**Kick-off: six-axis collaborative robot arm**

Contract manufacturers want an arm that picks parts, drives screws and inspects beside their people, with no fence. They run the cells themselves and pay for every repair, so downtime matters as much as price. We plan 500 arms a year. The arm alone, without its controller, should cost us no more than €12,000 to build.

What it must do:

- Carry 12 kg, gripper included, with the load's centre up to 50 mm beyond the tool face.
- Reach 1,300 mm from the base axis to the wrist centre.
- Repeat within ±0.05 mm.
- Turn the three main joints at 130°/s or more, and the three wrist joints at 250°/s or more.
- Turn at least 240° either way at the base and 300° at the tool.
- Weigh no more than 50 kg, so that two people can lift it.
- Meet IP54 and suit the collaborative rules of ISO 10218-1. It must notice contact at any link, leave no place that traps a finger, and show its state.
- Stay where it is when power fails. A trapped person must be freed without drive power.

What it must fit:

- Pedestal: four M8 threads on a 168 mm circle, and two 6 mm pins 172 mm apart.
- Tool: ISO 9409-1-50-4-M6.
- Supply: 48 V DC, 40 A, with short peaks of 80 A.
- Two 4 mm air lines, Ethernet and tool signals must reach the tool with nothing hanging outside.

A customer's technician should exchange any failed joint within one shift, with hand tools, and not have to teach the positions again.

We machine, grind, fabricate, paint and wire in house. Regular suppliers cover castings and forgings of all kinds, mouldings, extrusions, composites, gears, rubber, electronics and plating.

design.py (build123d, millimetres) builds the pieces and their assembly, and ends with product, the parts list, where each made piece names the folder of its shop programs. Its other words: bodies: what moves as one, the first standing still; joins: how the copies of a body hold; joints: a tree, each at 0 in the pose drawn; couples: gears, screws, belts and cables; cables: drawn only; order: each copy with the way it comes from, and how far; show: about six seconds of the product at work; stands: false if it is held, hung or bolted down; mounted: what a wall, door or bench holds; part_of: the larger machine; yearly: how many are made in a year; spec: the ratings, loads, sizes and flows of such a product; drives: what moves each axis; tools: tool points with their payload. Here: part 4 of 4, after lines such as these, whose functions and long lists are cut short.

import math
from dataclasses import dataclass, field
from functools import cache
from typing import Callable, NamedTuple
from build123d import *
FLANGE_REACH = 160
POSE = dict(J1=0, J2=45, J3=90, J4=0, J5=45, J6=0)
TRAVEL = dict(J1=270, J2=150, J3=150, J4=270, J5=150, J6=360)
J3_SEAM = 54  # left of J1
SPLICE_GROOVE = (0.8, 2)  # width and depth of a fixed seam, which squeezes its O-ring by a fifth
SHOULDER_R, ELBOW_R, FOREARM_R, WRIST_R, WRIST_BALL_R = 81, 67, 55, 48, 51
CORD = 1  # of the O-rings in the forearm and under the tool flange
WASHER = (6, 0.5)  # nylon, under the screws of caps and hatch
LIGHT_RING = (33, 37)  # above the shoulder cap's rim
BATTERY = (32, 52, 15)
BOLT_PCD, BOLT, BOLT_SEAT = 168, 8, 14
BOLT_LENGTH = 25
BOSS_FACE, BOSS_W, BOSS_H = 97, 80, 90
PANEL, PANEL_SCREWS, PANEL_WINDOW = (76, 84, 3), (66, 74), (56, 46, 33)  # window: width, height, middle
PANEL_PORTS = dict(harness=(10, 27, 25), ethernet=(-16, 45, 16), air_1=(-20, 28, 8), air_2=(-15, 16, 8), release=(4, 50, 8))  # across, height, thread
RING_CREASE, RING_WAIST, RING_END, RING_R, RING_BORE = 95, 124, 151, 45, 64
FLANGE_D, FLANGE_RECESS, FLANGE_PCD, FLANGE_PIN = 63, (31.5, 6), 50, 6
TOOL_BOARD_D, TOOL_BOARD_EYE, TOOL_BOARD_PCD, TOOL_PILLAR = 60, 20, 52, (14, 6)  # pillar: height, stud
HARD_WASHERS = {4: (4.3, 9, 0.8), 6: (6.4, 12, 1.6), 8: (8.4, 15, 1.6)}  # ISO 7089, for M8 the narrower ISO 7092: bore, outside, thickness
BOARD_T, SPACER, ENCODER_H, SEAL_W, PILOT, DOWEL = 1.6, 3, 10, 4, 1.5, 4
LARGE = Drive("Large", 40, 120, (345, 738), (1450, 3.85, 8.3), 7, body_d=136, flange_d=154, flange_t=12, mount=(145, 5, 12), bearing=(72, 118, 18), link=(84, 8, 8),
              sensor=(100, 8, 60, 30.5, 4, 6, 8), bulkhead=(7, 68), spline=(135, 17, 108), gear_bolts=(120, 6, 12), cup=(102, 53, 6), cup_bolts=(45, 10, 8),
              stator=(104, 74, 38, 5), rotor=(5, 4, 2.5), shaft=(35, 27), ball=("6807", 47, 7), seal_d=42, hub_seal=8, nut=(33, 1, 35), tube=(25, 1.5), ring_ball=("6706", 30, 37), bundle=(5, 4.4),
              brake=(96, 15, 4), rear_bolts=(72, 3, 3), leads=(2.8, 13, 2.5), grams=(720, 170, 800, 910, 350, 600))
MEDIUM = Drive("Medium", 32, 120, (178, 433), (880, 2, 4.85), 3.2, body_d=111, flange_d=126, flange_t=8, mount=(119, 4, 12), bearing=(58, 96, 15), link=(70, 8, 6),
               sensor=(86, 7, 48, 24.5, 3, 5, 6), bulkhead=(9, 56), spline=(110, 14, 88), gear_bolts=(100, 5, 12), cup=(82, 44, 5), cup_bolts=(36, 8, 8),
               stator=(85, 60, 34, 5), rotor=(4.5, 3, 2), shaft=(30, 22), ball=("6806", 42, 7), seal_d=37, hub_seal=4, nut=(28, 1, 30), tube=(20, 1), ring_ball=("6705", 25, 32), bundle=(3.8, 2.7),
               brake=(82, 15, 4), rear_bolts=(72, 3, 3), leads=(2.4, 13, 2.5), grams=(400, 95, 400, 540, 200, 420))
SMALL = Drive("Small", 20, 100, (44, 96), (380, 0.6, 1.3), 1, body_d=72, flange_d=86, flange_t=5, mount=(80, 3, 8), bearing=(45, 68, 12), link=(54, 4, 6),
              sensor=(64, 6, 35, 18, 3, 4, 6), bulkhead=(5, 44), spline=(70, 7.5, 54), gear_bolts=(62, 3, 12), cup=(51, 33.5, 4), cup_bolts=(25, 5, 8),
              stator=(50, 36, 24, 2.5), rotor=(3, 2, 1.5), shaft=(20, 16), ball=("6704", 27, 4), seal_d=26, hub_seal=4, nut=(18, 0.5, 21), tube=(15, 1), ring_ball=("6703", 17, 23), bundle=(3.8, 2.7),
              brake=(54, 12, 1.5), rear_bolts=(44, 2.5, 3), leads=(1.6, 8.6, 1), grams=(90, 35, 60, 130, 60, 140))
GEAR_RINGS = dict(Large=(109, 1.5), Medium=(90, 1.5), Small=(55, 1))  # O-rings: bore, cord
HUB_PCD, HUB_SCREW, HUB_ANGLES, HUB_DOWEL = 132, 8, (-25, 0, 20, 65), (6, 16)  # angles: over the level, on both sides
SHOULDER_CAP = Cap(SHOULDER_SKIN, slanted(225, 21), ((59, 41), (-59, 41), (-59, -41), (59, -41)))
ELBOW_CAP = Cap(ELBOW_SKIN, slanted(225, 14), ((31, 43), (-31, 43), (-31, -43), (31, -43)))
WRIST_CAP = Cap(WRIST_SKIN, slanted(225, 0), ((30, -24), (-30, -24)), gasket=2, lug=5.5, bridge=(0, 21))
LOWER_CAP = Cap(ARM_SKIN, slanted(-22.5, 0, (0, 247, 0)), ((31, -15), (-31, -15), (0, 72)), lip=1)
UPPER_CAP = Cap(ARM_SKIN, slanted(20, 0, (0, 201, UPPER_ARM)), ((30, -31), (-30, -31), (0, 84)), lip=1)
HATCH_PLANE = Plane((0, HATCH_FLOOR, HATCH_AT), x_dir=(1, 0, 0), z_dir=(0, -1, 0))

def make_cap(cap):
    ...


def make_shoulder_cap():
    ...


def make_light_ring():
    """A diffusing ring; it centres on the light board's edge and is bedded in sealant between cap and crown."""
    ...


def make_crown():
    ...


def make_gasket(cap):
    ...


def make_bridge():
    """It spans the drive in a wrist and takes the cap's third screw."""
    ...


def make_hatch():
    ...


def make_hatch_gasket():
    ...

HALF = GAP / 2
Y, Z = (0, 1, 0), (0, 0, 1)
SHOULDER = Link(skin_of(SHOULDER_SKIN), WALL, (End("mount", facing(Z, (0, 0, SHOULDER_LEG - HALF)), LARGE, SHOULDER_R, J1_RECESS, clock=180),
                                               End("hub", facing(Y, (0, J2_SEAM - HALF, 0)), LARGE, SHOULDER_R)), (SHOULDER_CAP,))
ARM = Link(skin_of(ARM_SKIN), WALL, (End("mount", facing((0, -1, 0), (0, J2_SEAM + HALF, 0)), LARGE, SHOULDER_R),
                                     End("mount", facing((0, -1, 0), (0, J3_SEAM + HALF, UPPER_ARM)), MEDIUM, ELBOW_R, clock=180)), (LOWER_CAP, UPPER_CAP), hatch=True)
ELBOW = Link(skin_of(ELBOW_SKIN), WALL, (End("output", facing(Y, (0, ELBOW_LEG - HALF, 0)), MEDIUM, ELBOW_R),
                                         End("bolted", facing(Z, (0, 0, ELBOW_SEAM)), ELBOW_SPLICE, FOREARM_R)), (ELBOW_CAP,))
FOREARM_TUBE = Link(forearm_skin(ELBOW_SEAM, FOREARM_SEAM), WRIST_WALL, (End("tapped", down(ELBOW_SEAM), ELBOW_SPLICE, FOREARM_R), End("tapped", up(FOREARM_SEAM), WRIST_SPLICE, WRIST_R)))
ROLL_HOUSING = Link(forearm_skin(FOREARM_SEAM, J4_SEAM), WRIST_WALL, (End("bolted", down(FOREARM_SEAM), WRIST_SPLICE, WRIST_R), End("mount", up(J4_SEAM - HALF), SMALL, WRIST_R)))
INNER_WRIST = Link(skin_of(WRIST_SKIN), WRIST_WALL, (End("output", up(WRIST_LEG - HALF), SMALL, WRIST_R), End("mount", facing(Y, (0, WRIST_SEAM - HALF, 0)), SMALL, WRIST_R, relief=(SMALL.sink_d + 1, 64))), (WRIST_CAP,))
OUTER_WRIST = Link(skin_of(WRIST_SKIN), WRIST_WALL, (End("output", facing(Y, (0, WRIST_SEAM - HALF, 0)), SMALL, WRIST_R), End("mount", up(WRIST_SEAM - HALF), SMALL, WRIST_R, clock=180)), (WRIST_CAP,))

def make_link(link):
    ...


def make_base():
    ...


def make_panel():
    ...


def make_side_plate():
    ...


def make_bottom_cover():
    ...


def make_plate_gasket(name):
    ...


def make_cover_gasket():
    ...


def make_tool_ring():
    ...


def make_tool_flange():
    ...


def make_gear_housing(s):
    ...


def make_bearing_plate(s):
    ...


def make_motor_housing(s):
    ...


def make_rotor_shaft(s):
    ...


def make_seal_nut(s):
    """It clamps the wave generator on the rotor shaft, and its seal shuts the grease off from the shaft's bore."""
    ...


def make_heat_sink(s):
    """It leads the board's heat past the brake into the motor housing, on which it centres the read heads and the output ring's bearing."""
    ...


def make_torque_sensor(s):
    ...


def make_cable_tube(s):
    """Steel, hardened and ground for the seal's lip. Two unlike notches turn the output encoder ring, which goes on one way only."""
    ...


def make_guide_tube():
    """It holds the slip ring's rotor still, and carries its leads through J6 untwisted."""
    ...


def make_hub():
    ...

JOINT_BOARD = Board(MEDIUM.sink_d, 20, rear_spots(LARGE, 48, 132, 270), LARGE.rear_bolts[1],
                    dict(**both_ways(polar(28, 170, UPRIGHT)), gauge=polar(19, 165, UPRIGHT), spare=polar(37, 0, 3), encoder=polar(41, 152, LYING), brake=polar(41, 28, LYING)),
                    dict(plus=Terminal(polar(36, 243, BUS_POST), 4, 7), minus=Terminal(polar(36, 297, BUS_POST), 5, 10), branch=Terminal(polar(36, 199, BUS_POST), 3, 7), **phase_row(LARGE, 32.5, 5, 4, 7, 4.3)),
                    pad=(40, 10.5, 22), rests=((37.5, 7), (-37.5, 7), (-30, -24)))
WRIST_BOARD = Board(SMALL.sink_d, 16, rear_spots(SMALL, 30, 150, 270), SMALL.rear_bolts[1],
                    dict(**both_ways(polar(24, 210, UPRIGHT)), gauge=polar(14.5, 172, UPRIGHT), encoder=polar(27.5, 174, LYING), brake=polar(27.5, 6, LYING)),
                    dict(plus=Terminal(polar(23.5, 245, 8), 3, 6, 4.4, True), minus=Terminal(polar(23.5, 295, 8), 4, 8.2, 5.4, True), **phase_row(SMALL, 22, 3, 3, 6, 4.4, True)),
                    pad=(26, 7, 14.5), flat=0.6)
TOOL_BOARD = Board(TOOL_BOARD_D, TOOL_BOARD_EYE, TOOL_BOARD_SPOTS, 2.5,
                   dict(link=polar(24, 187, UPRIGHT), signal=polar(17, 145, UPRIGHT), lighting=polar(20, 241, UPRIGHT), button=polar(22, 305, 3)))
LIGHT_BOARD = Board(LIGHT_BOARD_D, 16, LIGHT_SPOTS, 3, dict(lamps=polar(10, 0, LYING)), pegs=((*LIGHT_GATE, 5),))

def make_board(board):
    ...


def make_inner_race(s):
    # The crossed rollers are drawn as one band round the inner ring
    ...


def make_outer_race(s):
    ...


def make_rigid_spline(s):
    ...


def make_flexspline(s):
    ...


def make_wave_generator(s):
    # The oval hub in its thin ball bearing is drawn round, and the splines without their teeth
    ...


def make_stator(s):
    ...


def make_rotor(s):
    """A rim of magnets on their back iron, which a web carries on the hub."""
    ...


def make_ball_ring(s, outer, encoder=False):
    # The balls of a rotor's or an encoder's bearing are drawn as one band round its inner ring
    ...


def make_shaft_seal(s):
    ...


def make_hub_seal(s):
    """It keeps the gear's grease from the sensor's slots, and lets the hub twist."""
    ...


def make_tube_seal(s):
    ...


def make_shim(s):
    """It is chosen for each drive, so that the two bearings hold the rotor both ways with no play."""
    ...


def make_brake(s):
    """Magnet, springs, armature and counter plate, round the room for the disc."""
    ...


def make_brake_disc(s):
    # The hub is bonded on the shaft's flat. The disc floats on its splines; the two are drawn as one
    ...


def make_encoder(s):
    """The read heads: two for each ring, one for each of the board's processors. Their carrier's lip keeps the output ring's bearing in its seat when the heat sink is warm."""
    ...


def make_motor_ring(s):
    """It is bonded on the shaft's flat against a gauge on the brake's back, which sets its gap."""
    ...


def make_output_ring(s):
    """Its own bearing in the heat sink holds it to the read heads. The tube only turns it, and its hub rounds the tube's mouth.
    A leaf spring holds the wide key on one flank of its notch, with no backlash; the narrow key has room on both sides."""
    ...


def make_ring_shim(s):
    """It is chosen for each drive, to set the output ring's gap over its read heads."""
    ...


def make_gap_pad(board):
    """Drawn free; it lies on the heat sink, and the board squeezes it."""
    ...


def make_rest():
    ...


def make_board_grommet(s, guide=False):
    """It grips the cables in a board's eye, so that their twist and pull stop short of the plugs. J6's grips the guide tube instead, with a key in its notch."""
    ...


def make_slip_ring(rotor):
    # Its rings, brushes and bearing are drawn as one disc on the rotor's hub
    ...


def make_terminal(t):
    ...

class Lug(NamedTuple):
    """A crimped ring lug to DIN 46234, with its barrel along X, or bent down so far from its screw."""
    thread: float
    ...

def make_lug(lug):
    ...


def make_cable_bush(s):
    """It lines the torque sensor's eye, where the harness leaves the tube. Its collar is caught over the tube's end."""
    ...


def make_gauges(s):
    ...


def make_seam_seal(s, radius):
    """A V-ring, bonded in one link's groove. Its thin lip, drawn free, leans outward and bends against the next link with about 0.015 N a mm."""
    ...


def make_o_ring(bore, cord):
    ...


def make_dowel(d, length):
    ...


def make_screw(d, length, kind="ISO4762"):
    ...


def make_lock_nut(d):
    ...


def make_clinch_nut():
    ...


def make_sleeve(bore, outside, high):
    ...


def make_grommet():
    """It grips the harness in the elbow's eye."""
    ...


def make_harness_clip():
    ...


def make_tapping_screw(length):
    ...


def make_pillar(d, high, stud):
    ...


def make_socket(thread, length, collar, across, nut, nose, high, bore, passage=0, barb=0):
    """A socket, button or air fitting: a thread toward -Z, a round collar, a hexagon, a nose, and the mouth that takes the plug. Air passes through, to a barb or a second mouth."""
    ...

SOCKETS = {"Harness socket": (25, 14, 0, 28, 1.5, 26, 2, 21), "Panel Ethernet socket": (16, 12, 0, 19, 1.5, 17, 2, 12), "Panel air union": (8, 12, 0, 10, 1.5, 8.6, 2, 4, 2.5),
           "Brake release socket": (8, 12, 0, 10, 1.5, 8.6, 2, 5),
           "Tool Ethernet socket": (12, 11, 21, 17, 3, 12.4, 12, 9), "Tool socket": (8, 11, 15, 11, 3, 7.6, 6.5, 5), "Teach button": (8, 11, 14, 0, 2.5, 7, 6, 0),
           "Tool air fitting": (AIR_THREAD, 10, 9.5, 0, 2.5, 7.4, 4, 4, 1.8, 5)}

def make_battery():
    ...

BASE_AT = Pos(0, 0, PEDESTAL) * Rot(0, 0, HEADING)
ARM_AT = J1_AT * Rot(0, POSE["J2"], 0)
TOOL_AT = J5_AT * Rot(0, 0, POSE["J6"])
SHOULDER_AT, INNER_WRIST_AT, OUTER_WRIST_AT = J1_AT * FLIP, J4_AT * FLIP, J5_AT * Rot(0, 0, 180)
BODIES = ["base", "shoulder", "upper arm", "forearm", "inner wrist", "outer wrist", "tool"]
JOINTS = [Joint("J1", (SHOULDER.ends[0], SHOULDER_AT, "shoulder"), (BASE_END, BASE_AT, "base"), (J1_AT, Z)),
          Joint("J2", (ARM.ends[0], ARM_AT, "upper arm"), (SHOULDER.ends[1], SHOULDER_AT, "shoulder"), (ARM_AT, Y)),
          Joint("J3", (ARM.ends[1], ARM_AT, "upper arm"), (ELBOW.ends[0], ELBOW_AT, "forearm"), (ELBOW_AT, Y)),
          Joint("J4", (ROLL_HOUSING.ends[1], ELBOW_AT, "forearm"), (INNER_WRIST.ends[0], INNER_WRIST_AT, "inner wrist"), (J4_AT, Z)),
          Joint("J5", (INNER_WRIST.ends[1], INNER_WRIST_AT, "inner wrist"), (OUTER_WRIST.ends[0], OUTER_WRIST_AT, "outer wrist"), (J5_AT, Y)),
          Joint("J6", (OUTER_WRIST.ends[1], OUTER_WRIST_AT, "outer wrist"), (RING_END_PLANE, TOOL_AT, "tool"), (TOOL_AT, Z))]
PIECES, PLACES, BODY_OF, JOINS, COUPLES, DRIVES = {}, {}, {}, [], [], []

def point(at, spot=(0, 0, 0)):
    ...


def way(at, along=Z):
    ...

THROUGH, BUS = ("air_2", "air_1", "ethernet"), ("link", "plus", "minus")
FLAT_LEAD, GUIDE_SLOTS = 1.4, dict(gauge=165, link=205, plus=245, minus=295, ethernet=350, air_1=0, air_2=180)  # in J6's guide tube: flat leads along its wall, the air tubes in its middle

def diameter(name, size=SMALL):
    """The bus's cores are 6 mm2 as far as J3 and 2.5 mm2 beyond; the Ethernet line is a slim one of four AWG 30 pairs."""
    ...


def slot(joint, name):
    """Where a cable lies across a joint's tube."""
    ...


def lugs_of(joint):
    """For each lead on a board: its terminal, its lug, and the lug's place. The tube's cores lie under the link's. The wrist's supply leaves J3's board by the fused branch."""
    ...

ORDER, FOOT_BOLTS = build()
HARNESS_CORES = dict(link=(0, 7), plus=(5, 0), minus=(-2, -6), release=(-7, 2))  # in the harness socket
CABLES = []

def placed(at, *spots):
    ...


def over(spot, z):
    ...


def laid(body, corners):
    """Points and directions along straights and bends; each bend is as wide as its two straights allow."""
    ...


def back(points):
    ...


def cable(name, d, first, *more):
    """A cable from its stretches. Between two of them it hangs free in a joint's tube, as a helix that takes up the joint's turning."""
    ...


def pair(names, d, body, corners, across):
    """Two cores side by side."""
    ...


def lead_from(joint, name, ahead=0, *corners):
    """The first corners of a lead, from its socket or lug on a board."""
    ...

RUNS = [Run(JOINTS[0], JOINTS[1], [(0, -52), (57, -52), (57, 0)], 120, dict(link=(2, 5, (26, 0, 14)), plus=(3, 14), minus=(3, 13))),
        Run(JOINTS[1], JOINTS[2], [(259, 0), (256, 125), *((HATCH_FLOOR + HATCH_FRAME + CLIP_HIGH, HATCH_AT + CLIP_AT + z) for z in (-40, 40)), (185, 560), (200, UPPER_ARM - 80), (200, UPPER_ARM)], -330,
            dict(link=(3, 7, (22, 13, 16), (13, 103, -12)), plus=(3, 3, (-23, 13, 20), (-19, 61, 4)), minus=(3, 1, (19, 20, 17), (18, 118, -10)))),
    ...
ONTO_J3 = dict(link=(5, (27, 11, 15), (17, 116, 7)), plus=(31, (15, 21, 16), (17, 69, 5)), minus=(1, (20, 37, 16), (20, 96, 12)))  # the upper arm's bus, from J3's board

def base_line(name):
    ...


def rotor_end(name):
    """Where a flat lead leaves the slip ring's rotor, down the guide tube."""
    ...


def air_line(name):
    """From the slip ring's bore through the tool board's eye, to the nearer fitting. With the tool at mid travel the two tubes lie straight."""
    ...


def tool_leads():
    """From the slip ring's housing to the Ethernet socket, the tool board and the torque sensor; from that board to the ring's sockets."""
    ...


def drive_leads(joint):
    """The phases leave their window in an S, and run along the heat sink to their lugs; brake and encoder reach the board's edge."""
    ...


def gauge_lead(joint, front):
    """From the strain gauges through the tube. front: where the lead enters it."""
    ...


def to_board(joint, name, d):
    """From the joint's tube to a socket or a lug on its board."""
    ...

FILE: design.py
def wire():
    j1, j2, j3, j4, j5, j6 = JOINTS
    shoulder, arm, forearm, inner, outer = RUNS
    body = lambda run: run.joint.carrier[2]
    for name in THROUGH:
        into_j3 = placed(j3.face, *(over(slot(j3, name), z) for z in (arm.corners[-1][0] - J3_SEAM - HALF + MEDIUM.board_face - slot(j3, name).Y, 1)))
        last, tail = outer.line(name), [(j6, laid("tool", air_line(name)))] if name != "ethernet" else []
        if not tail:  # it plugs onto the slip ring's flat lead over J6's board
            plug = (last[2] + last[3]) / 2
            cable(name, FLAT_LEAD, laid(body(outer), rotor_end(name) + [*last[1:3], plug]))
            last = [plug, *last[3:]]
        cable(name, diameter(name), laid("base", base_line(name)), (j1, laid(body(shoulder), shoulder.line(name))), (j2, laid(body(arm), arm.line(name)[:-2] + into_j3)),
              *((run.to, back(laid(body(run), run.line(name)))) for run in (forearm, inner)), (j5, back(laid(body(outer), last))), *tail)
    for name in BUS:
        d = diameter(name, LARGE)
        cable(name, d, laid("base", base_line(name)), (j1, to_board(j1, name, d)))
        cable(name, d, laid(body(arm), arm.from_port(name)[:-4] + lead_from(j3, f"far_{name}", *ONTO_J3[name])[::-1]))
        for run in (shoulder, forearm, inner, outer):
            d = diameter(name, run.joint.size)
            cable(name, d, laid(body(run), run.from_port(name)), (run.to, to_board(run.to, name, d)))
    for name in ("gauge", *BUS):
        cable(name, FLAT_LEAD, to_board(j6, name, FLAT_LEAD))
    for joint, front in zip(JOINTS, [base_line("gauge")[-1], *(run.line("gauge")[-1] for run in (shoulder, forearm, inner, outer))]):
        gauge_lead(joint, front)
    for joint in JOINTS:
        drive_leads(joint)
    tool_leads()

    (across, z, _), (x, y, _), (u, v) = PANEL_PORTS["release"], PANEL_PORTS["harness"], HARNESS_CORES["release"]
    rears = [-BOSS_FACE - PANEL[2] + SOCKETS[name][1] for name in ("Brake release socket", "Harness socket")]
    cable("release", 2, laid("base", placed(BASE_AT, (rears[0], -across, z), (rears[1] + 10, -across, z), (rears[1] + 10, -x - u, y + v), (rears[1], -x - u, y + v))))
    spare, lamps, lid = JOINT_BOARD.ports["spare"], LIGHT_BOARD.ports["lamps"] + Vector(0, 0, LIGHT_RING[0] + BOARD_T), SHOULDER_AT * SHOULDER_CAP.plane.location
    pair(("plus", "return"), 1.6, "shoulder", placed(j1.face, spare, over(spare, 15)) + placed(lid, (0, 0, 25), (0, 0, lamps.Z), lamps), way(lid, Y))
    pair(("plus", "return"), 1.2, "upper arm", placed(ARM_AT * HATCH_PLANE.location, (0, -BATTERY[1] / 2, -8), (0, -BATTERY[1] / 2 - 8, -8), (-15, -80, -30))
         + placed(j2.face, (12, 110, 0), (12, 60, 13), (18, -4, 9), over(spare, 9), spare), Vector(way(j2.face, (1, 0, 0))) + Vector(way(j2.face, Y)))


wire()

if __name__ == "__main__":
    assembly = Compound(children=[
        PLACES["Base"][0] * make_base(),  # Base-1
        PLACES["Shoulder"][0] * make_link(SHOULDER),  # Shoulder-1
        PLACES["Upper arm"][0] * make_link(ARM),  # Upper arm-1
        PLACES["Elbow"][0] * make_link(ELBOW),  # Elbow-1
        PLACES["Forearm"][0] * make_link(FOREARM_TUBE),  # Forearm-1
        PLACES["Roll housing"][0] * make_link(ROLL_HOUSING),  # Roll housing-1
        PLACES["Inner wrist"][0] * make_link(INNER_WRIST),  # Inner wrist-1
        PLACES["Outer wrist"][0] * make_link(OUTER_WRIST),  # Outer wrist-1
        PLACES["Tool ring"][0] * make_tool_ring(),  # Tool ring-1
        PLACES["Tool flange"][0] * make_tool_flange(),  # Tool flange-1
        PLACES["Shoulder hub"][0] * make_hub(),  # Shoulder hub-1
        PLACES["Guide tube"][0] * make_guide_tube(),  # Guide tube-1
        PLACES["Connector panel"][0] * make_panel(),  # Connector panel-1
        PLACES["Side plate"][0] * make_side_plate(),  # Side plate-1
        PLACES["Bottom cover"][0] * make_bottom_cover(),  # Bottom cover-1
        PLACES["Shoulder cap"][0] * make_shoulder_cap(),  # Shoulder cap-1
        PLACES["Light ring"][0] * make_light_ring(),  # Light ring-1
        PLACES["Shoulder crown"][0] * make_crown(),  # Shoulder crown-1
        PLACES["Lower arm cap"][0] * make_cap(LOWER_CAP),  # Lower arm cap-1
        PLACES["Upper arm cap"][0] * make_cap(UPPER_CAP),  # Upper arm cap-1
        PLACES["Elbow cap"][0] * make_cap(ELBOW_CAP),  # Elbow cap-1
        *[at * make_cap(WRIST_CAP) for at in PLACES["Wrist cap"]],  # Wrist cap
        PLACES["Hatch"][0] * make_hatch(),  # Hatch-1
        PLACES["Shoulder cap gasket"][0] * make_gasket(SHOULDER_CAP),  # Shoulder cap gasket-1

        PLACES["Lower arm cap gasket"][0] * make_gasket(LOWER_CAP),  # Lower arm cap gasket-1
        PLACES["Upper arm cap gasket"][0] * make_gasket(UPPER_CAP),  # Upper arm cap gasket-1
        PLACES["Elbow cap gasket"][0] * make_gasket(ELBOW_CAP),  # Elbow cap gasket-1
        *[at * make_gasket(WRIST_CAP) for at in PLACES["Wrist cap gasket"]],  # Wrist cap gasket
        PLACES["Hatch gasket"][0] * make_hatch_gasket(),  # Hatch gasket-1
        PLACES["Panel gasket"][0] * make_plate_gasket("panel"),  # Panel gasket-1
        PLACES["Side plate gasket"][0] * make_plate_gasket("side"),  # Side plate gasket-1
        PLACES["Cover gasket"][0] * make_cover_gasket(),  # Cover gasket-1
        *[at * make_bridge() for at in PLACES["Wrist bridge"]],  # Wrist bridge
        *[at * make_board(JOINT_BOARD) for at in PLACES["Joint board"]],  # Joint board
        *[at * make_board(WRIST_BOARD) for at in PLACES["Wrist board"]],  # Wrist board
        *[at * make_rest() for at in PLACES["Board rest"]],  # Board rest
        *[at * make_gap_pad(JOINT_BOARD) for at in PLACES["Joint thermal pad"]],  # Joint thermal pad
        *[at * make_gap_pad(WRIST_BOARD) for at in PLACES["Wrist thermal pad"]],  # Wrist thermal pad
        PLACES["Tool board"][0] * make_board(TOOL_BOARD),  # Tool board-1
        PLACES["Light board"][0] * make_board(LIGHT_BOARD),  # Light board-1
        PLACES["Battery"][0] * make_battery(),  # Battery-1
        PLACES["Slip ring"][0] * make_slip_ring(False),  # Slip ring-1
        PLACES["Slip ring rotor"][0] * make_slip_ring(True),  # Slip ring rotor-1
        PLACES["Guide grommet"][0] * make_board_grommet(SMALL, guide=True),  # Guide grommet-1
        *[at * make_screw(BOLT, BOLT_LENGTH) for at in PLACES["Foot bolt"]],  # Foot bolt
        PLACES["Harness clip"][0] * make_harness_clip(),  # Harness clip-1
        PLACES["Grommet"][0] * make_grommet(),  # Grommet-1
        PLACES["Elbow O-ring"][0] * make_o_ring(2 * (FOREARM_R - SPLICE_GROOVE[1]), CORD),  # Elbow O-ring-1
        PLACES["Forearm O-ring"][0] * make_o_ring(2 * (WRIST_R - SPLICE_GROOVE[1]), CORD),  # Forearm O-ring-1
        PLACES["Flange O-ring"][0] * make_o_ring(RING_BORE, CORD),  # Flange O-ring-1
        *[at * make_sleeve(3, *WASHER) for at in PLACES["Sealing washer"]],  # Sealing washer
        *[at * make_clinch_nut() for at in PLACES["Clinch nut"]],  # Clinch nut
        *[at * make_sleeve(3.2, 5, SPACER) for at in PLACES["Spacer M3"]],  # Spacer M3
        *[at * make_sleeve(2.7, 4.5, SPACER) for at in PLACES["Spacer M2.5"]],  # Spacer M2.5
        *[at * make_pillar(2.5, *TOOL_PILLAR) for at in PLACES["Tool pillar"]],  # Tool pillar
        PLACES["Tool Ethernet socket"][0] * make_socket(*SOCKETS["Tool Ethernet socket"]),  # Tool Ethernet socket-1
        *[at * make_socket(*SOCKETS["Tool socket"]) for at in PLACES["Tool socket"]],  # Tool socket
        PLACES["Teach button"][0] * make_socket(*SOCKETS["Teach button"]),  # Teach button-1
        *[at * make_socket(*SOCKETS["Tool air fitting"]) for at in PLACES["Tool air fitting"]],  # Tool air fitting
        PLACES["Harness socket"][0] * make_socket(*SOCKETS["Harness socket"]),  # Harness socket-1
        PLACES["Panel Ethernet socket"][0] * make_socket(*SOCKETS["Panel Ethernet socket"]),  # Panel Ethernet socket-1
        *[at * make_socket(*SOCKETS["Panel air union"]) for at in PLACES["Panel air union"]],  # Panel air union
        PLACES["Brake release socket"][0] * make_socket(*SOCKETS["Brake release socket"]),  # Brake release socket-1
        *[at * make_seam_seal(LARGE, SHOULDER_R) for at in PLACES["Large seam seal"]],  # Large seam seal
        *[at * make_gear_housing(LARGE) for at in PLACES["Large gear housing"]],  # Large gear housing
        *[at * make_outer_race(LARGE) for at in PLACES["Large output bearing outer ring"]],  # Large output bearing outer ring
        *[at * make_inner_race(LARGE) for at in PLACES["Large output bearing inner ring"]],  # Large output bearing inner ring
        *[at * make_hub_seal(LARGE) for at in PLACES["Large hub seal"]],  # Large hub seal
        *[at * make_torque_sensor(LARGE) for at in PLACES["Large torque sensor"]],  # Large torque sensor
        *[at * make_gauges(LARGE) for at in PLACES["Large strain gauges"]],  # Large strain gauges
        *[at * make_cable_bush(LARGE) for at in PLACES["Large cable bush"]],  # Large cable bush
        *[at * make_cable_tube(LARGE) for at in PLACES["Large cable tube"]],  # Large cable tube
        *[at * make_flexspline(LARGE) for at in PLACES["Large flexspline"]],  # Large flexspline
        *[at * make_rigid_spline(LARGE) for at in PLACES["Large rigid spline"]],  # Large rigid spline
        *[at * make_o_ring(*GEAR_RINGS[LARGE.name]) for at in PLACES["Large gear O-ring"]],  # Large gear O-ring
        *[at * make_wave_generator(LARGE) for at in PLACES["Large wave generator"]],  # Large wave generator
        *[at * make_bearing_plate(LARGE) for at in PLACES["Large bearing plate"]],  # Large bearing plate
        *[at * make_shaft_seal(LARGE) for at in PLACES["Large shaft seal"]],  # Large shaft seal
        *[at * make_motor_housing(LARGE) for at in PLACES["Large motor housing"]],  # Large motor housing
        *[at * make_stator(LARGE) for at in PLACES["Large stator"]],  # Large stator
        *[at * make_rotor_shaft(LARGE) for at in PLACES["Large rotor shaft"]],  # Large rotor shaft
        *[at * make_seal_nut(LARGE) for at in PLACES["Large seal nut"]],  # Large seal nut
        *[at * make_tube_seal(LARGE) for at in PLACES["Large tube seal"]],  # Large tube seal
        *[at * make_rotor(LARGE) for at in PLACES["Large rotor"]],  # Large rotor
        *[at * make_shim(LARGE) for at in PLACES["Large shim"]],  # Large shim
        *[at * make_ball_ring(LARGE, True) for at in PLACES["Large rotor bearing outer ring"]],  # Large rotor bearing outer ring
        *[at * make_ball_ring(LARGE, False) for at in PLACES["Large rotor bearing inner ring"]],  # Large rotor bearing inner ring
        *[at * make_brake(LARGE) for at in PLACES["Large brake"]],  # Large brake
        *[at * make_brake_disc(LARGE) for at in PLACES["Large brake disc"]],  # Large brake disc
        *[at * make_heat_sink(LARGE) for at in PLACES["Large heat sink"]],  # Large heat sink
        *[at * make_encoder(LARGE) for at in PLACES["Large encoder"]],  # Large encoder
        *[at * make_motor_ring(LARGE) for at in PLACES["Large motor encoder ring"]],  # Large motor encoder ring
        *[at * make_output_ring(LARGE) for at in PLACES["Large output encoder ring"]],  # Large output encoder ring
        *[at * make_ball_ring(LARGE, True, encoder=True) for at in PLACES["Large encoder bearing outer ring"]],  # Large encoder bearing outer ring
        *[at * make_ball_ring(LARGE, False, encoder=True) for at in PLACES["Large encoder bearing inner ring"]],  # Large encoder bearing inner ring
        *[at * make_ring_shim(LARGE) for at in PLACES["Large encoder shim"]],  # Large encoder shim
        *[at * make_board_grommet(LARGE) for at in PLACES["Large board grommet"]],  # Large board grommet
        PLACES["Medium seam seal"][0] * make_seam_seal(MEDIUM, ELBOW_R),  # Medium seam seal-1
        PLACES["Medium gear housing"][0] * make_gear_housing(MEDIUM),  # Medium gear housing-1
        PLACES["Medium output bearing outer ring"][0] * make_outer_race(MEDIUM),  # Medium output bearing outer ring-1
        PLACES["Medium output bearing inner ring"][0] * make_inner_race(MEDIUM),  # Medium output bearing inner ring-1
        PLACES["Medium hub seal"][0] * make_hub_seal(MEDIUM),  # Medium hub seal-1
        PLACES["Medium torque sensor"][0] * make_torque_sensor(MEDIUM),  # Medium torque sensor-1
        PLACES["Medium strain gauges"][0] * make_gauges(MEDIUM),  # Medium strain gauges-1
        PLACES["Medium cable bush"][0] * make_cable_bush(MEDIUM),  # Medium cable bush-1
        PLACES["Medium cable tube"][0] * make_cable_tube(MEDIUM),  # Medium cable tube-1
        PLACES["Medium flexspline"][0] * make_flexspline(MEDIUM),  # Medium flexspline-1
        PLACES["Medium rigid spline"][0] * make_rigid_spline(MEDIUM),  # Medium rigid spline-1
        *[at * make_o_ring(*GEAR_RINGS[MEDIUM.name]) for at in PLACES["Medium gear O-ring"]],  # Medium gear O-ring
        PLACES["Medium wave generator"][0] * make_wave_generator(MEDIUM),  # Medium wave generator-1
        PLACES["Medium bearing plate"][0] * make_bearing_plate(MEDIUM),  # Medium bearing plate-1
        PLACES["Medium shaft seal"][0] * make_shaft_seal(MEDIUM),  # Medium shaft seal-1
        PLACES["Medium motor housing"][0] * make_motor_housing(MEDIUM),  # Medium motor housing-1
        PLACES["Medium stator"][0] * make_stator(MEDIUM),  # Medium stator-1
        PLACES["Medium rotor shaft"][0] * make_rotor_shaft(MEDIUM),  # Medium rotor shaft-1
        PLACES["Medium seal nut"][0] * make_seal_nut(MEDIUM),  # Medium seal nut-1
        PLACES["Medium tube seal"][0] * make_tube_seal(MEDIUM),  # Medium tube seal-1
        PLACES["Medium rotor"][0] * make_rotor(MEDIUM),  # Medium rotor-1
        PLACES["Medium shim"][0] * make_shim(MEDIUM),  # Medium shim-1
        *[at * make_ball_ring(MEDIUM, True) for at in PLACES["Medium rotor bearing outer ring"]],  # Medium rotor bearing outer ring
        *[at * make_ball_ring(MEDIUM, False) for at in PLACES["Medium rotor bearing inner ring"]],  # Medium rotor bearing inner ring
        PLACES["Medium brake"][0] * make_brake(MEDIUM),  # Medium brake-1
        PLACES["Medium brake disc"][0] * make_brake_disc(MEDIUM),  # Medium brake disc-1
        PLACES["Medium heat sink"][0] * make_heat_sink(MEDIUM),  # Medium heat sink-1
        PLACES["Medium encoder"][0] * make_encoder(MEDIUM),  # Medium encoder-1
        PLACES["Medium motor encoder ring"][0] * make_motor_ring(MEDIUM),  # Medium motor encoder ring-1
        PLACES["Medium output encoder ring"][0] * make_output_ring(MEDIUM),  # Medium output encoder ring-1
        PLACES["Medium encoder bearing outer ring"][0] * make_ball_ring(MEDIUM, True, encoder=True),  # Medium encoder bearing outer ring-1
        PLACES["Medium encoder bearing inner ring"][0] * make_ball_ring(MEDIUM, False, encoder=True),  # Medium encoder bearing inner ring-1
        PLACES["Medium encoder shim"][0] * make_ring_shim(MEDIUM),  # Medium encoder shim-1
        PLACES["Medium board grommet"][0] * make_board_grommet(MEDIUM),  # Medium board grommet-1
        *[at * make_seam_seal(SMALL, WRIST_R) for at in PLACES["Small seam seal"]],  # Small seam seal
        *[at * make_gear_housing(SMALL) for at in PLACES["Small gear housing"]],  # Small gear housing
        *[at * make_outer_race(SMALL) for at in PLACES["Small output bearing outer ring"]],  # Small output bearing outer ring
        *[at * make_inner_race(SMALL) for at in PLACES["Small output bearing inner ring"]],  # Small output bearing inner ring
        *[at * make_hub_seal(SMALL) for at in PLACES["Small hub seal"]],  # Small hub seal
        *[at * make_torque_sensor(SMALL) for at in PLACES["Small torque sensor"]],  # Small torque sensor
        *[at * make_gauges(SMALL) for at in PLACES["Small strain gauges"]],  # Small strain gauges
        *[at * make_cable_bush(SMALL) for at in PLACES["Small cable bush"]],  # Small cable bush
        *[at * make_cable_tube(SMALL) for at in PLACES["Small cable tube"]],  # Small cable tube
        *[at * make_flexspline(SMALL) for at in PLACES["Small flexspline"]],  # Small flexspline
        *[at * make_rigid_spline(SMALL) for at in PLACES["Small rigid spline"]],  # Small rigid spline
        *[at * make_o_ring(*GEAR_RINGS[SMALL.name]) for at in PLACES["Small gear O-ring"]],  # Small gear O-ring
        *[at * make_wave_generator(SMALL) for at in PLACES["Small wave generator"]],  # Small wave generator
        *[at * make_bearing_plate(SMALL) for at in PLACES["Small bearing plate"]],  # Small bearing plate
        *[at * make_shaft_seal(SMALL) for at in PLACES["Small shaft seal"]],  # Small shaft seal
        *[at * make_motor_housing(SMALL) for at in PLACES["Small motor housing"]],  # Small motor housing
        *[at * make_stator(SMALL) for at in PLACES["Small stator"]],  # Small stator
        *[at * make_rotor_shaft(SMALL) for at in PLACES["Small rotor shaft"]],  # Small rotor shaft
        *[at * make_seal_nut(SMALL) for at in PLACES["Small seal nut"]],  # Small seal nut
        *[at * make_tube_seal(SMALL) for at in PLACES["Small tube seal"]],  # Small tube seal
        *[at * make_rotor(SMALL) for at in PLACES["Small rotor"]],  # Small rotor
        *[at * make_shim(SMALL) for at in PLACES["Small shim"]],  # Small shim
        *[at * make_ball_ring(SMALL, True) for at in PLACES["Small rotor bearing outer ring"]],  # Small rotor bearing outer ring
        *[at * make_ball_ring(SMALL, False) for at in PLACES["Small rotor bearing inner ring"]],  # Small rotor bearing inner ring
        *[at * make_brake(SMALL) for at in PLACES["Small brake"]],  # Small brake
        *[at * make_brake_disc(SMALL) for at in PLACES["Small brake disc"]],  # Small brake disc
        *[at * make_heat_sink(SMALL) for at in PLACES["Small heat sink"]],  # Small heat sink
        *[at * make_encoder(SMALL) for at in PLACES["Small encoder"]],  # Small encoder
        *[at * make_motor_ring(SMALL) for at in PLACES["Small motor encoder ring"]],  # Small motor encoder ring
        *[at * make_output_ring(SMALL) for at in PLACES["Small output encoder ring"]],  # Small output encoder ring
        *[at * make_ball_ring(SMALL, True, encoder=True) for at in PLACES["Small encoder bearing outer ring"]],  # Small encoder bearing outer ring
        *[at * make_ball_ring(SMALL, False, encoder=True) for at in PLACES["Small encoder bearing inner ring"]],  # Small encoder bearing inner ring
        *[at * make_ring_shim(SMALL) for at in PLACES["Small encoder shim"]],  # Small encoder shim
        *[at * make_board_grommet(SMALL) for at in PLACES["Small board grommet"]],  # Small board grommet
        *[at * make_lock_nut(8) for at in PLACES["Lock nut M8"]],  # Lock nut M8
        PLACES["Lock nut M16"][0] * make_lock_nut(16),  # Lock nut M16-1
        PLACES["Lock nut M25"][0] * make_lock_nut(25),  # Lock nut M25-1
        *[at * make_terminal(JOINT_BOARD.terminals["plus"]) for at in PLACES["Terminal M4x15"]],  # Terminal M4x15
        *[at * make_terminal(JOINT_BOARD.terminals["minus"]) for at in PLACES["Terminal M5x15"]],  # Terminal M5x15
        *[at * make_terminal(JOINT_BOARD.terminals["branch"]) for at in PLACES["Terminal M3x15"]],  # Terminal M3x15
        *[at * make_terminal(JOINT_BOARD.terminals["u"]) for at in PLACES["Terminal M4x5"]],  # Terminal M4x5
        *[at * make_terminal(WRIST_BOARD.terminals["plus"]) for at in PLACES["Terminal M3x8"]],  # Terminal M3x8
        *[at * make_terminal(WRIST_BOARD.terminals["minus"]) for at in PLACES["Terminal M4x8"]],  # Terminal M4x8
        *[at * make_terminal(WRIST_BOARD.terminals["u"]) for at in PLACES["Terminal M3x3"]],  # Terminal M3x3
        *[at * make_lug(Lug(3, 1)) for at in PLACES["Ring lug M3x1"]],  # Ring lug M3x1
        *[at * make_lug(Lug(4, 1)) for at in PLACES["Ring lug M4x1"]],  # Ring lug M4x1
        *[at * make_lug(Lug(3, 2.5)) for at in PLACES["Ring lug M3x2.5"]],  # Ring lug M3x2.5
        *[at * make_lug(Lug(4, 2.5)) for at in PLACES["Ring lug M4x2.5"]],  # Ring lug M4x2.5
        *[at * make_lug(Lug(5, 2.5)) for at in PLACES["Ring lug M5x2.5"]],  # Ring lug M5x2.5
        *[at * make_lug(Lug(4, 6)) for at in PLACES["Ring lug M4x6"]],  # Ring lug M4x6
        *[at * make_lug(Lug(5, 6)) for at in PLACES["Ring lug M5x6"]],  # Ring lug M5x6
        *[at * make_lug(lugs_of(JOINTS[5])["u"][1]) for at in PLACES["Bent ring lug M3x1"]],  # Bent ring lug M3x1
        *[at * make_dowel(3, 8) for at in PLACES["Dowel 3x8"]],  # Dowel 3x8
        *[at * make_dowel(4, 12) for at in PLACES["Dowel 4x12"]],  # Dowel 4x12
        *[at * make_dowel(4, 14) for at in PLACES["Dowel 4x14"]],  # Dowel 4x14
        *[at * make_dowel(4, 16) for at in PLACES["Dowel 4x16"]],  # Dowel 4x16
        *[at * make_dowel(4, 20) for at in PLACES["Dowel 4x20"]],  # Dowel 4x20
        PLACES["Dowel 6x16"][0] * make_dowel(*HUB_DOWEL),  # Dowel 6x16-1
        *[at * make_sleeve(*HARD_WASHERS[4]) for at in PLACES["Washer M4"]],  # Washer M4
        *[at * make_sleeve(*HARD_WASHERS[6]) for at in PLACES["Washer M6"]],  # Washer M6
        *[at * make_sleeve(*HARD_WASHERS[8]) for at in PLACES["Washer M8"]],  # Washer M8
        *[at * make_screw(2.5, 6) for at in PLACES["Screw M2.5x6"]],  # Screw M2.5x6
        *[at * make_screw(2.5, 12) for at in PLACES["Screw M2.5x12"]],  # Screw M2.5x12
        *[at * make_screw(3, 5) for at in PLACES["Screw M3x5"]],  # Screw M3x5
        *[at * make_screw(3, 6) for at in PLACES["Screw M3x6"]],  # Screw M3x6
        *[at * make_screw(3, 8) for at in PLACES["Screw M3x8"]],  # Screw M3x8
        *[at * make_screw(3, 10) for at in PLACES["Screw M3x10"]],  # Screw M3x10
        *[at * make_screw(3, 12) for at in PLACES["Screw M3x12"]],  # Screw M3x12
        *[at * make_screw(3, 14) for at in PLACES["Screw M3x14"]],  # Screw M3x14
        *[at * make_screw(3, 16) for at in PLACES["Screw M3x16"]],  # Screw M3x16
        *[at * make_screw(3, 20) for at in PLACES["Screw M3x20"]],  # Screw M3x20
        *[at * make_screw(3, 25) for at in PLACES["Screw M3x25"]],  # Screw M3x25
        *[at * make_screw(3, 30) for at in PLACES["Screw M3x30"]],  # Screw M3x30
        *[at * make_screw(3, 35) for at in PLACES["Screw M3x35"]],  # Screw M3x35
        *[at * make_screw(4, 6) for at in PLACES["Screw M4x6"]],  # Screw M4x6
        *[at * make_screw(4, 8) for at in PLACES["Screw M4x8"]],  # Screw M4x8
        *[at * make_screw(4, 14) for at in PLACES["Screw M4x14"]],  # Screw M4x14
        *[at * make_screw(4, 20) for at in PLACES["Screw M4x20"]],  # Screw M4x20
        *[at * make_screw(4, 35) for at in PLACES["Screw M4x35"]],  # Screw M4x35
        *[at * make_screw(5, 8) for at in PLACES["Screw M5x8"]],  # Screw M5x8
        *[at * make_screw(5, 12) for at in PLACES["Screw M5x12"]],  # Screw M5x12
        *[at * make_screw(5, 25) for at in PLACES["Screw M5x25"]],  # Screw M5x25
        *[at * make_screw(5, 35) for at in PLACES["Screw M5x35"]],  # Screw M5x35
        *[at * make_screw(5, 40) for at in PLACES["Screw M5x40"]],  # Screw M5x40
        *[at * make_screw(6, 20) for at in PLACES["Screw M6x20"]],  # Screw M6x20
        *[at * make_screw(6, 40) for at in PLACES["Screw M6x40"]],  # Screw M6x40
        *[at * make_screw(8, 16) for at in PLACES["Screw M8x16"]],  # Screw M8x16
        *[at * make_screw(8, 25) for at in PLACES["Screw M8x25"]],  # Screw M8x25
        *[at * make_screw(8, 30) for at in PLACES["Screw M8x30"]],  # Screw M8x30
        *[at * make_screw(8, 35) for at in PLACES["Screw M8x35"]],  # Screw M8x35
        *[at * make_screw(10, 20) for at in PLACES["Screw M10x20"]],  # Screw M10x20
        *[at * make_screw(3, 6, "ISO7380") for at in PLACES["Button screw M3x6"]],  # Button screw M3x6
        *[at * make_screw(3, 8, "ISO7380") for at in PLACES["Button screw M3x8"]],  # Button screw M3x8
        PLACES["Button screw M4x8"][0] * make_screw(4, 8, "ISO7380"),  # Button screw M4x8-1
        *[at * make_tapping_screw(9.5) for at in PLACES["Tapping screw 9.5"]],  # Tapping screw 9.5
        *[at * make_tapping_screw(13) for at in PLACES["Tapping screw 13"]],  # Tapping screw 13
    ])

product = {
    "name": "Six-axis collaborative robot arm, 1,300 mm, 12 kg",
    "yearly": 500,
    "pieces": PIECES,
    "bodies": {body: [copy for copy, on in BODY_OF.items() if on == body] for body in BODIES + [f"{j.name} rotor" for j in JOINTS]},
    "joins": JOINS,
    "joints": [{"name": j.name, "type": "hinge", "on": BODIES[k], "moves": BODIES[k + 1], "at": point(j.fixed), "axis": way(*j.axis),
                "range": [-TRAVEL[j.name] - POSE[j.name], TRAVEL[j.name] - POSE[j.name]]} for k, j in enumerate(JOINTS)]
    + [{"name": f"{j.name} rotor", "type": "hinge", "on": j.carrier[2], "moves": f"{j.name} rotor", "at": point(j.fixed, (0, 0, j.size.stator_top)), "axis": way(*j.axis)} for j in JOINTS],
    "couples": COUPLES,
    "drives": DRIVES,
    "tools": [{"on": "Tool flange-1", "at": point(TOOL_AT, (0, 0, FLANGE_REACH)), "payload_kg": 12}],
    # Rails. 48 V, 40 A (80 A peak), from the controller through the harness socket, then from board to board: 6 mm2 to J3, and 2.5 mm2 beyond, behind a 20 A fuse on J3's board.
    #   The controller fuses the bus and clamps the braking energy; its planner keeps the sum of the motors within these currents, and the wrist's within 16 A.
    #   It passes from ring lug to ring lug on each board's two terminals, plus on the smaller screw. The DC link is 540 uF on J1 to J3, and 160 uF on each wrist board.
    #   Behind its own 1 A fuse each drive board makes 12 V 0.2 A for its gate drivers, 5 V 0.5 A for its encoder and strain gauges, and 3.3 V 0.1 A for each of its two processors.
    #   The tool board takes 48 V, 3 A, through J6's slip ring, makes 12 or 24 V, 2 A, fused at each socket, and switches 0.3 A on each output.
    #   The battery's 3.6 V reaches every encoder through J2's board and the link cable.
    # Motors: three phase leads, each of a length that reaches its own terminal only, from the bridge of their own board, each with its shunt
    #   (J1 and J2: 30 A, 65 A peak; J3: 19 A, 46 A peak; J4 to J6: 8 A, 17 A peak).
    #   A gap pad and a heat sink lead each bridge's loss into the motor housing, and so into the link; a thermistor beside the bridge lowers the current when it is hot.
    # Brakes: 48 V 0.2 A from the board's brake switch, two cores. Encoders: six cores to the board's encoder socket.
    # Torque sensors: four cores through the joint's tube (J6's through the slip ring) to the board's gauge socket. Light board: five cores from J1's spare socket.
    # Teach button and tool sockets: their own leads to the tool board.
    # J6: all that is electric passes its slip ring, whose rotor the guide tube holds still. Only the two air tubes twist there, side by side over the 150 mm from the board to the tool ring.
    #   The Ethernet line runs from the panel to a plug over J6's board; the air tubes run unbroken to the tool ring.
    # Stop: the controller's stop button opens two 24 V channels in the link cable. On every board each channel holds one of two switches in series,
    #   which feed the gate supply and the brake: either one alone takes the torque away and lets the springs apply the brake. Both processors read both back.
    # Monitoring: on every board a second processor, with its own regulator, crystal and CAN bus, reads the second strain bridge and the second read heads.
    #   The two compare torque, speed and position, report them apart, and each opens its own stop switch. The link cable carries both buses; J6's plug ends the second.
    # Brake release: a hand-held box with a 48 V battery, an axis selector and a hold-to-run button plugs into the panel. Its rail, in the link cable, feeds the processors
    #   and the brakes past the stop switches, but neither bus nor gate supply; over the CAN bus it lifts the chosen brake, in pulses if the joint runs faster than 10 degrees a second.
    # Earth: the controller's protective conductor goes to the screw beside the panel; the arm itself carries 48 V at most.
    # Service: the battery lies behind the hatch, and each board under a cap or the flange, but for J4's, which comes out with its drive on the slack in the forearm.
    #   A joint is parted at the screws of its output, from the flange inward; J2 at the hub's screws under the shoulder cap, with J1 and the base in place.
    #   The Ethernet line unplugs and the air tubes push off at both ends, and are drawn back first.
    #   Dowels clock every drive, splice and the flange, and the output encoders are absolute and keyed, so that the arm keeps its zero to within the dowels' play
    #   when it is put together again. On the cell's gauge seat the controller then corrects the zeros of the joints that were parted.
    "cables": CABLES,
    # The harness is threaded through each tube as its joint goes on, at mid travel, and the gears are greased before they close
    "order": ORDER,
    "show": [{"move": {"J2": 10, "J3": -2, "J5": -8}, "seconds": 0.7},
             {"move": {"J2": -30, "J3": 5, "J5": 25}, "seconds": 0.9},
             {"move": {"J1": 100, "J2": -55, "J3": 40, "J4": 70, "J5": -20, "J6": 180}, "seconds": 1.4},
             {"move": {"J1": 130, "J2": 18, "J3": -32, "J4": 0, "J5": 14, "J6": 360}, "seconds": 1.2},
             {"move": {"J1": 60, "J2": -30, "J3": 5, "J5": 25, "J6": 150}, "seconds": 1},
             {"move": {"J1": 0, "J2": 0, "J3": 0, "J5": 0, "J6": 0}, "seconds": 1}],
    "stands": False,
    "mounted": ["Base-1", *FOOT_BOLTS],
    "part_of": "robot cell with its pedestal and controller",
    "spec": {"grams": 41000, "volts": 48, "ip": 54, "mates": [["Tool flange-1", f"PCD {FLANGE_PCD}"], ["Base-1", f"PCD {BOLT_PCD}"]],
             "loads": [{"on": "Tool flange-1", "newtons": 120, "way": [0, 0, -1]}]},
}
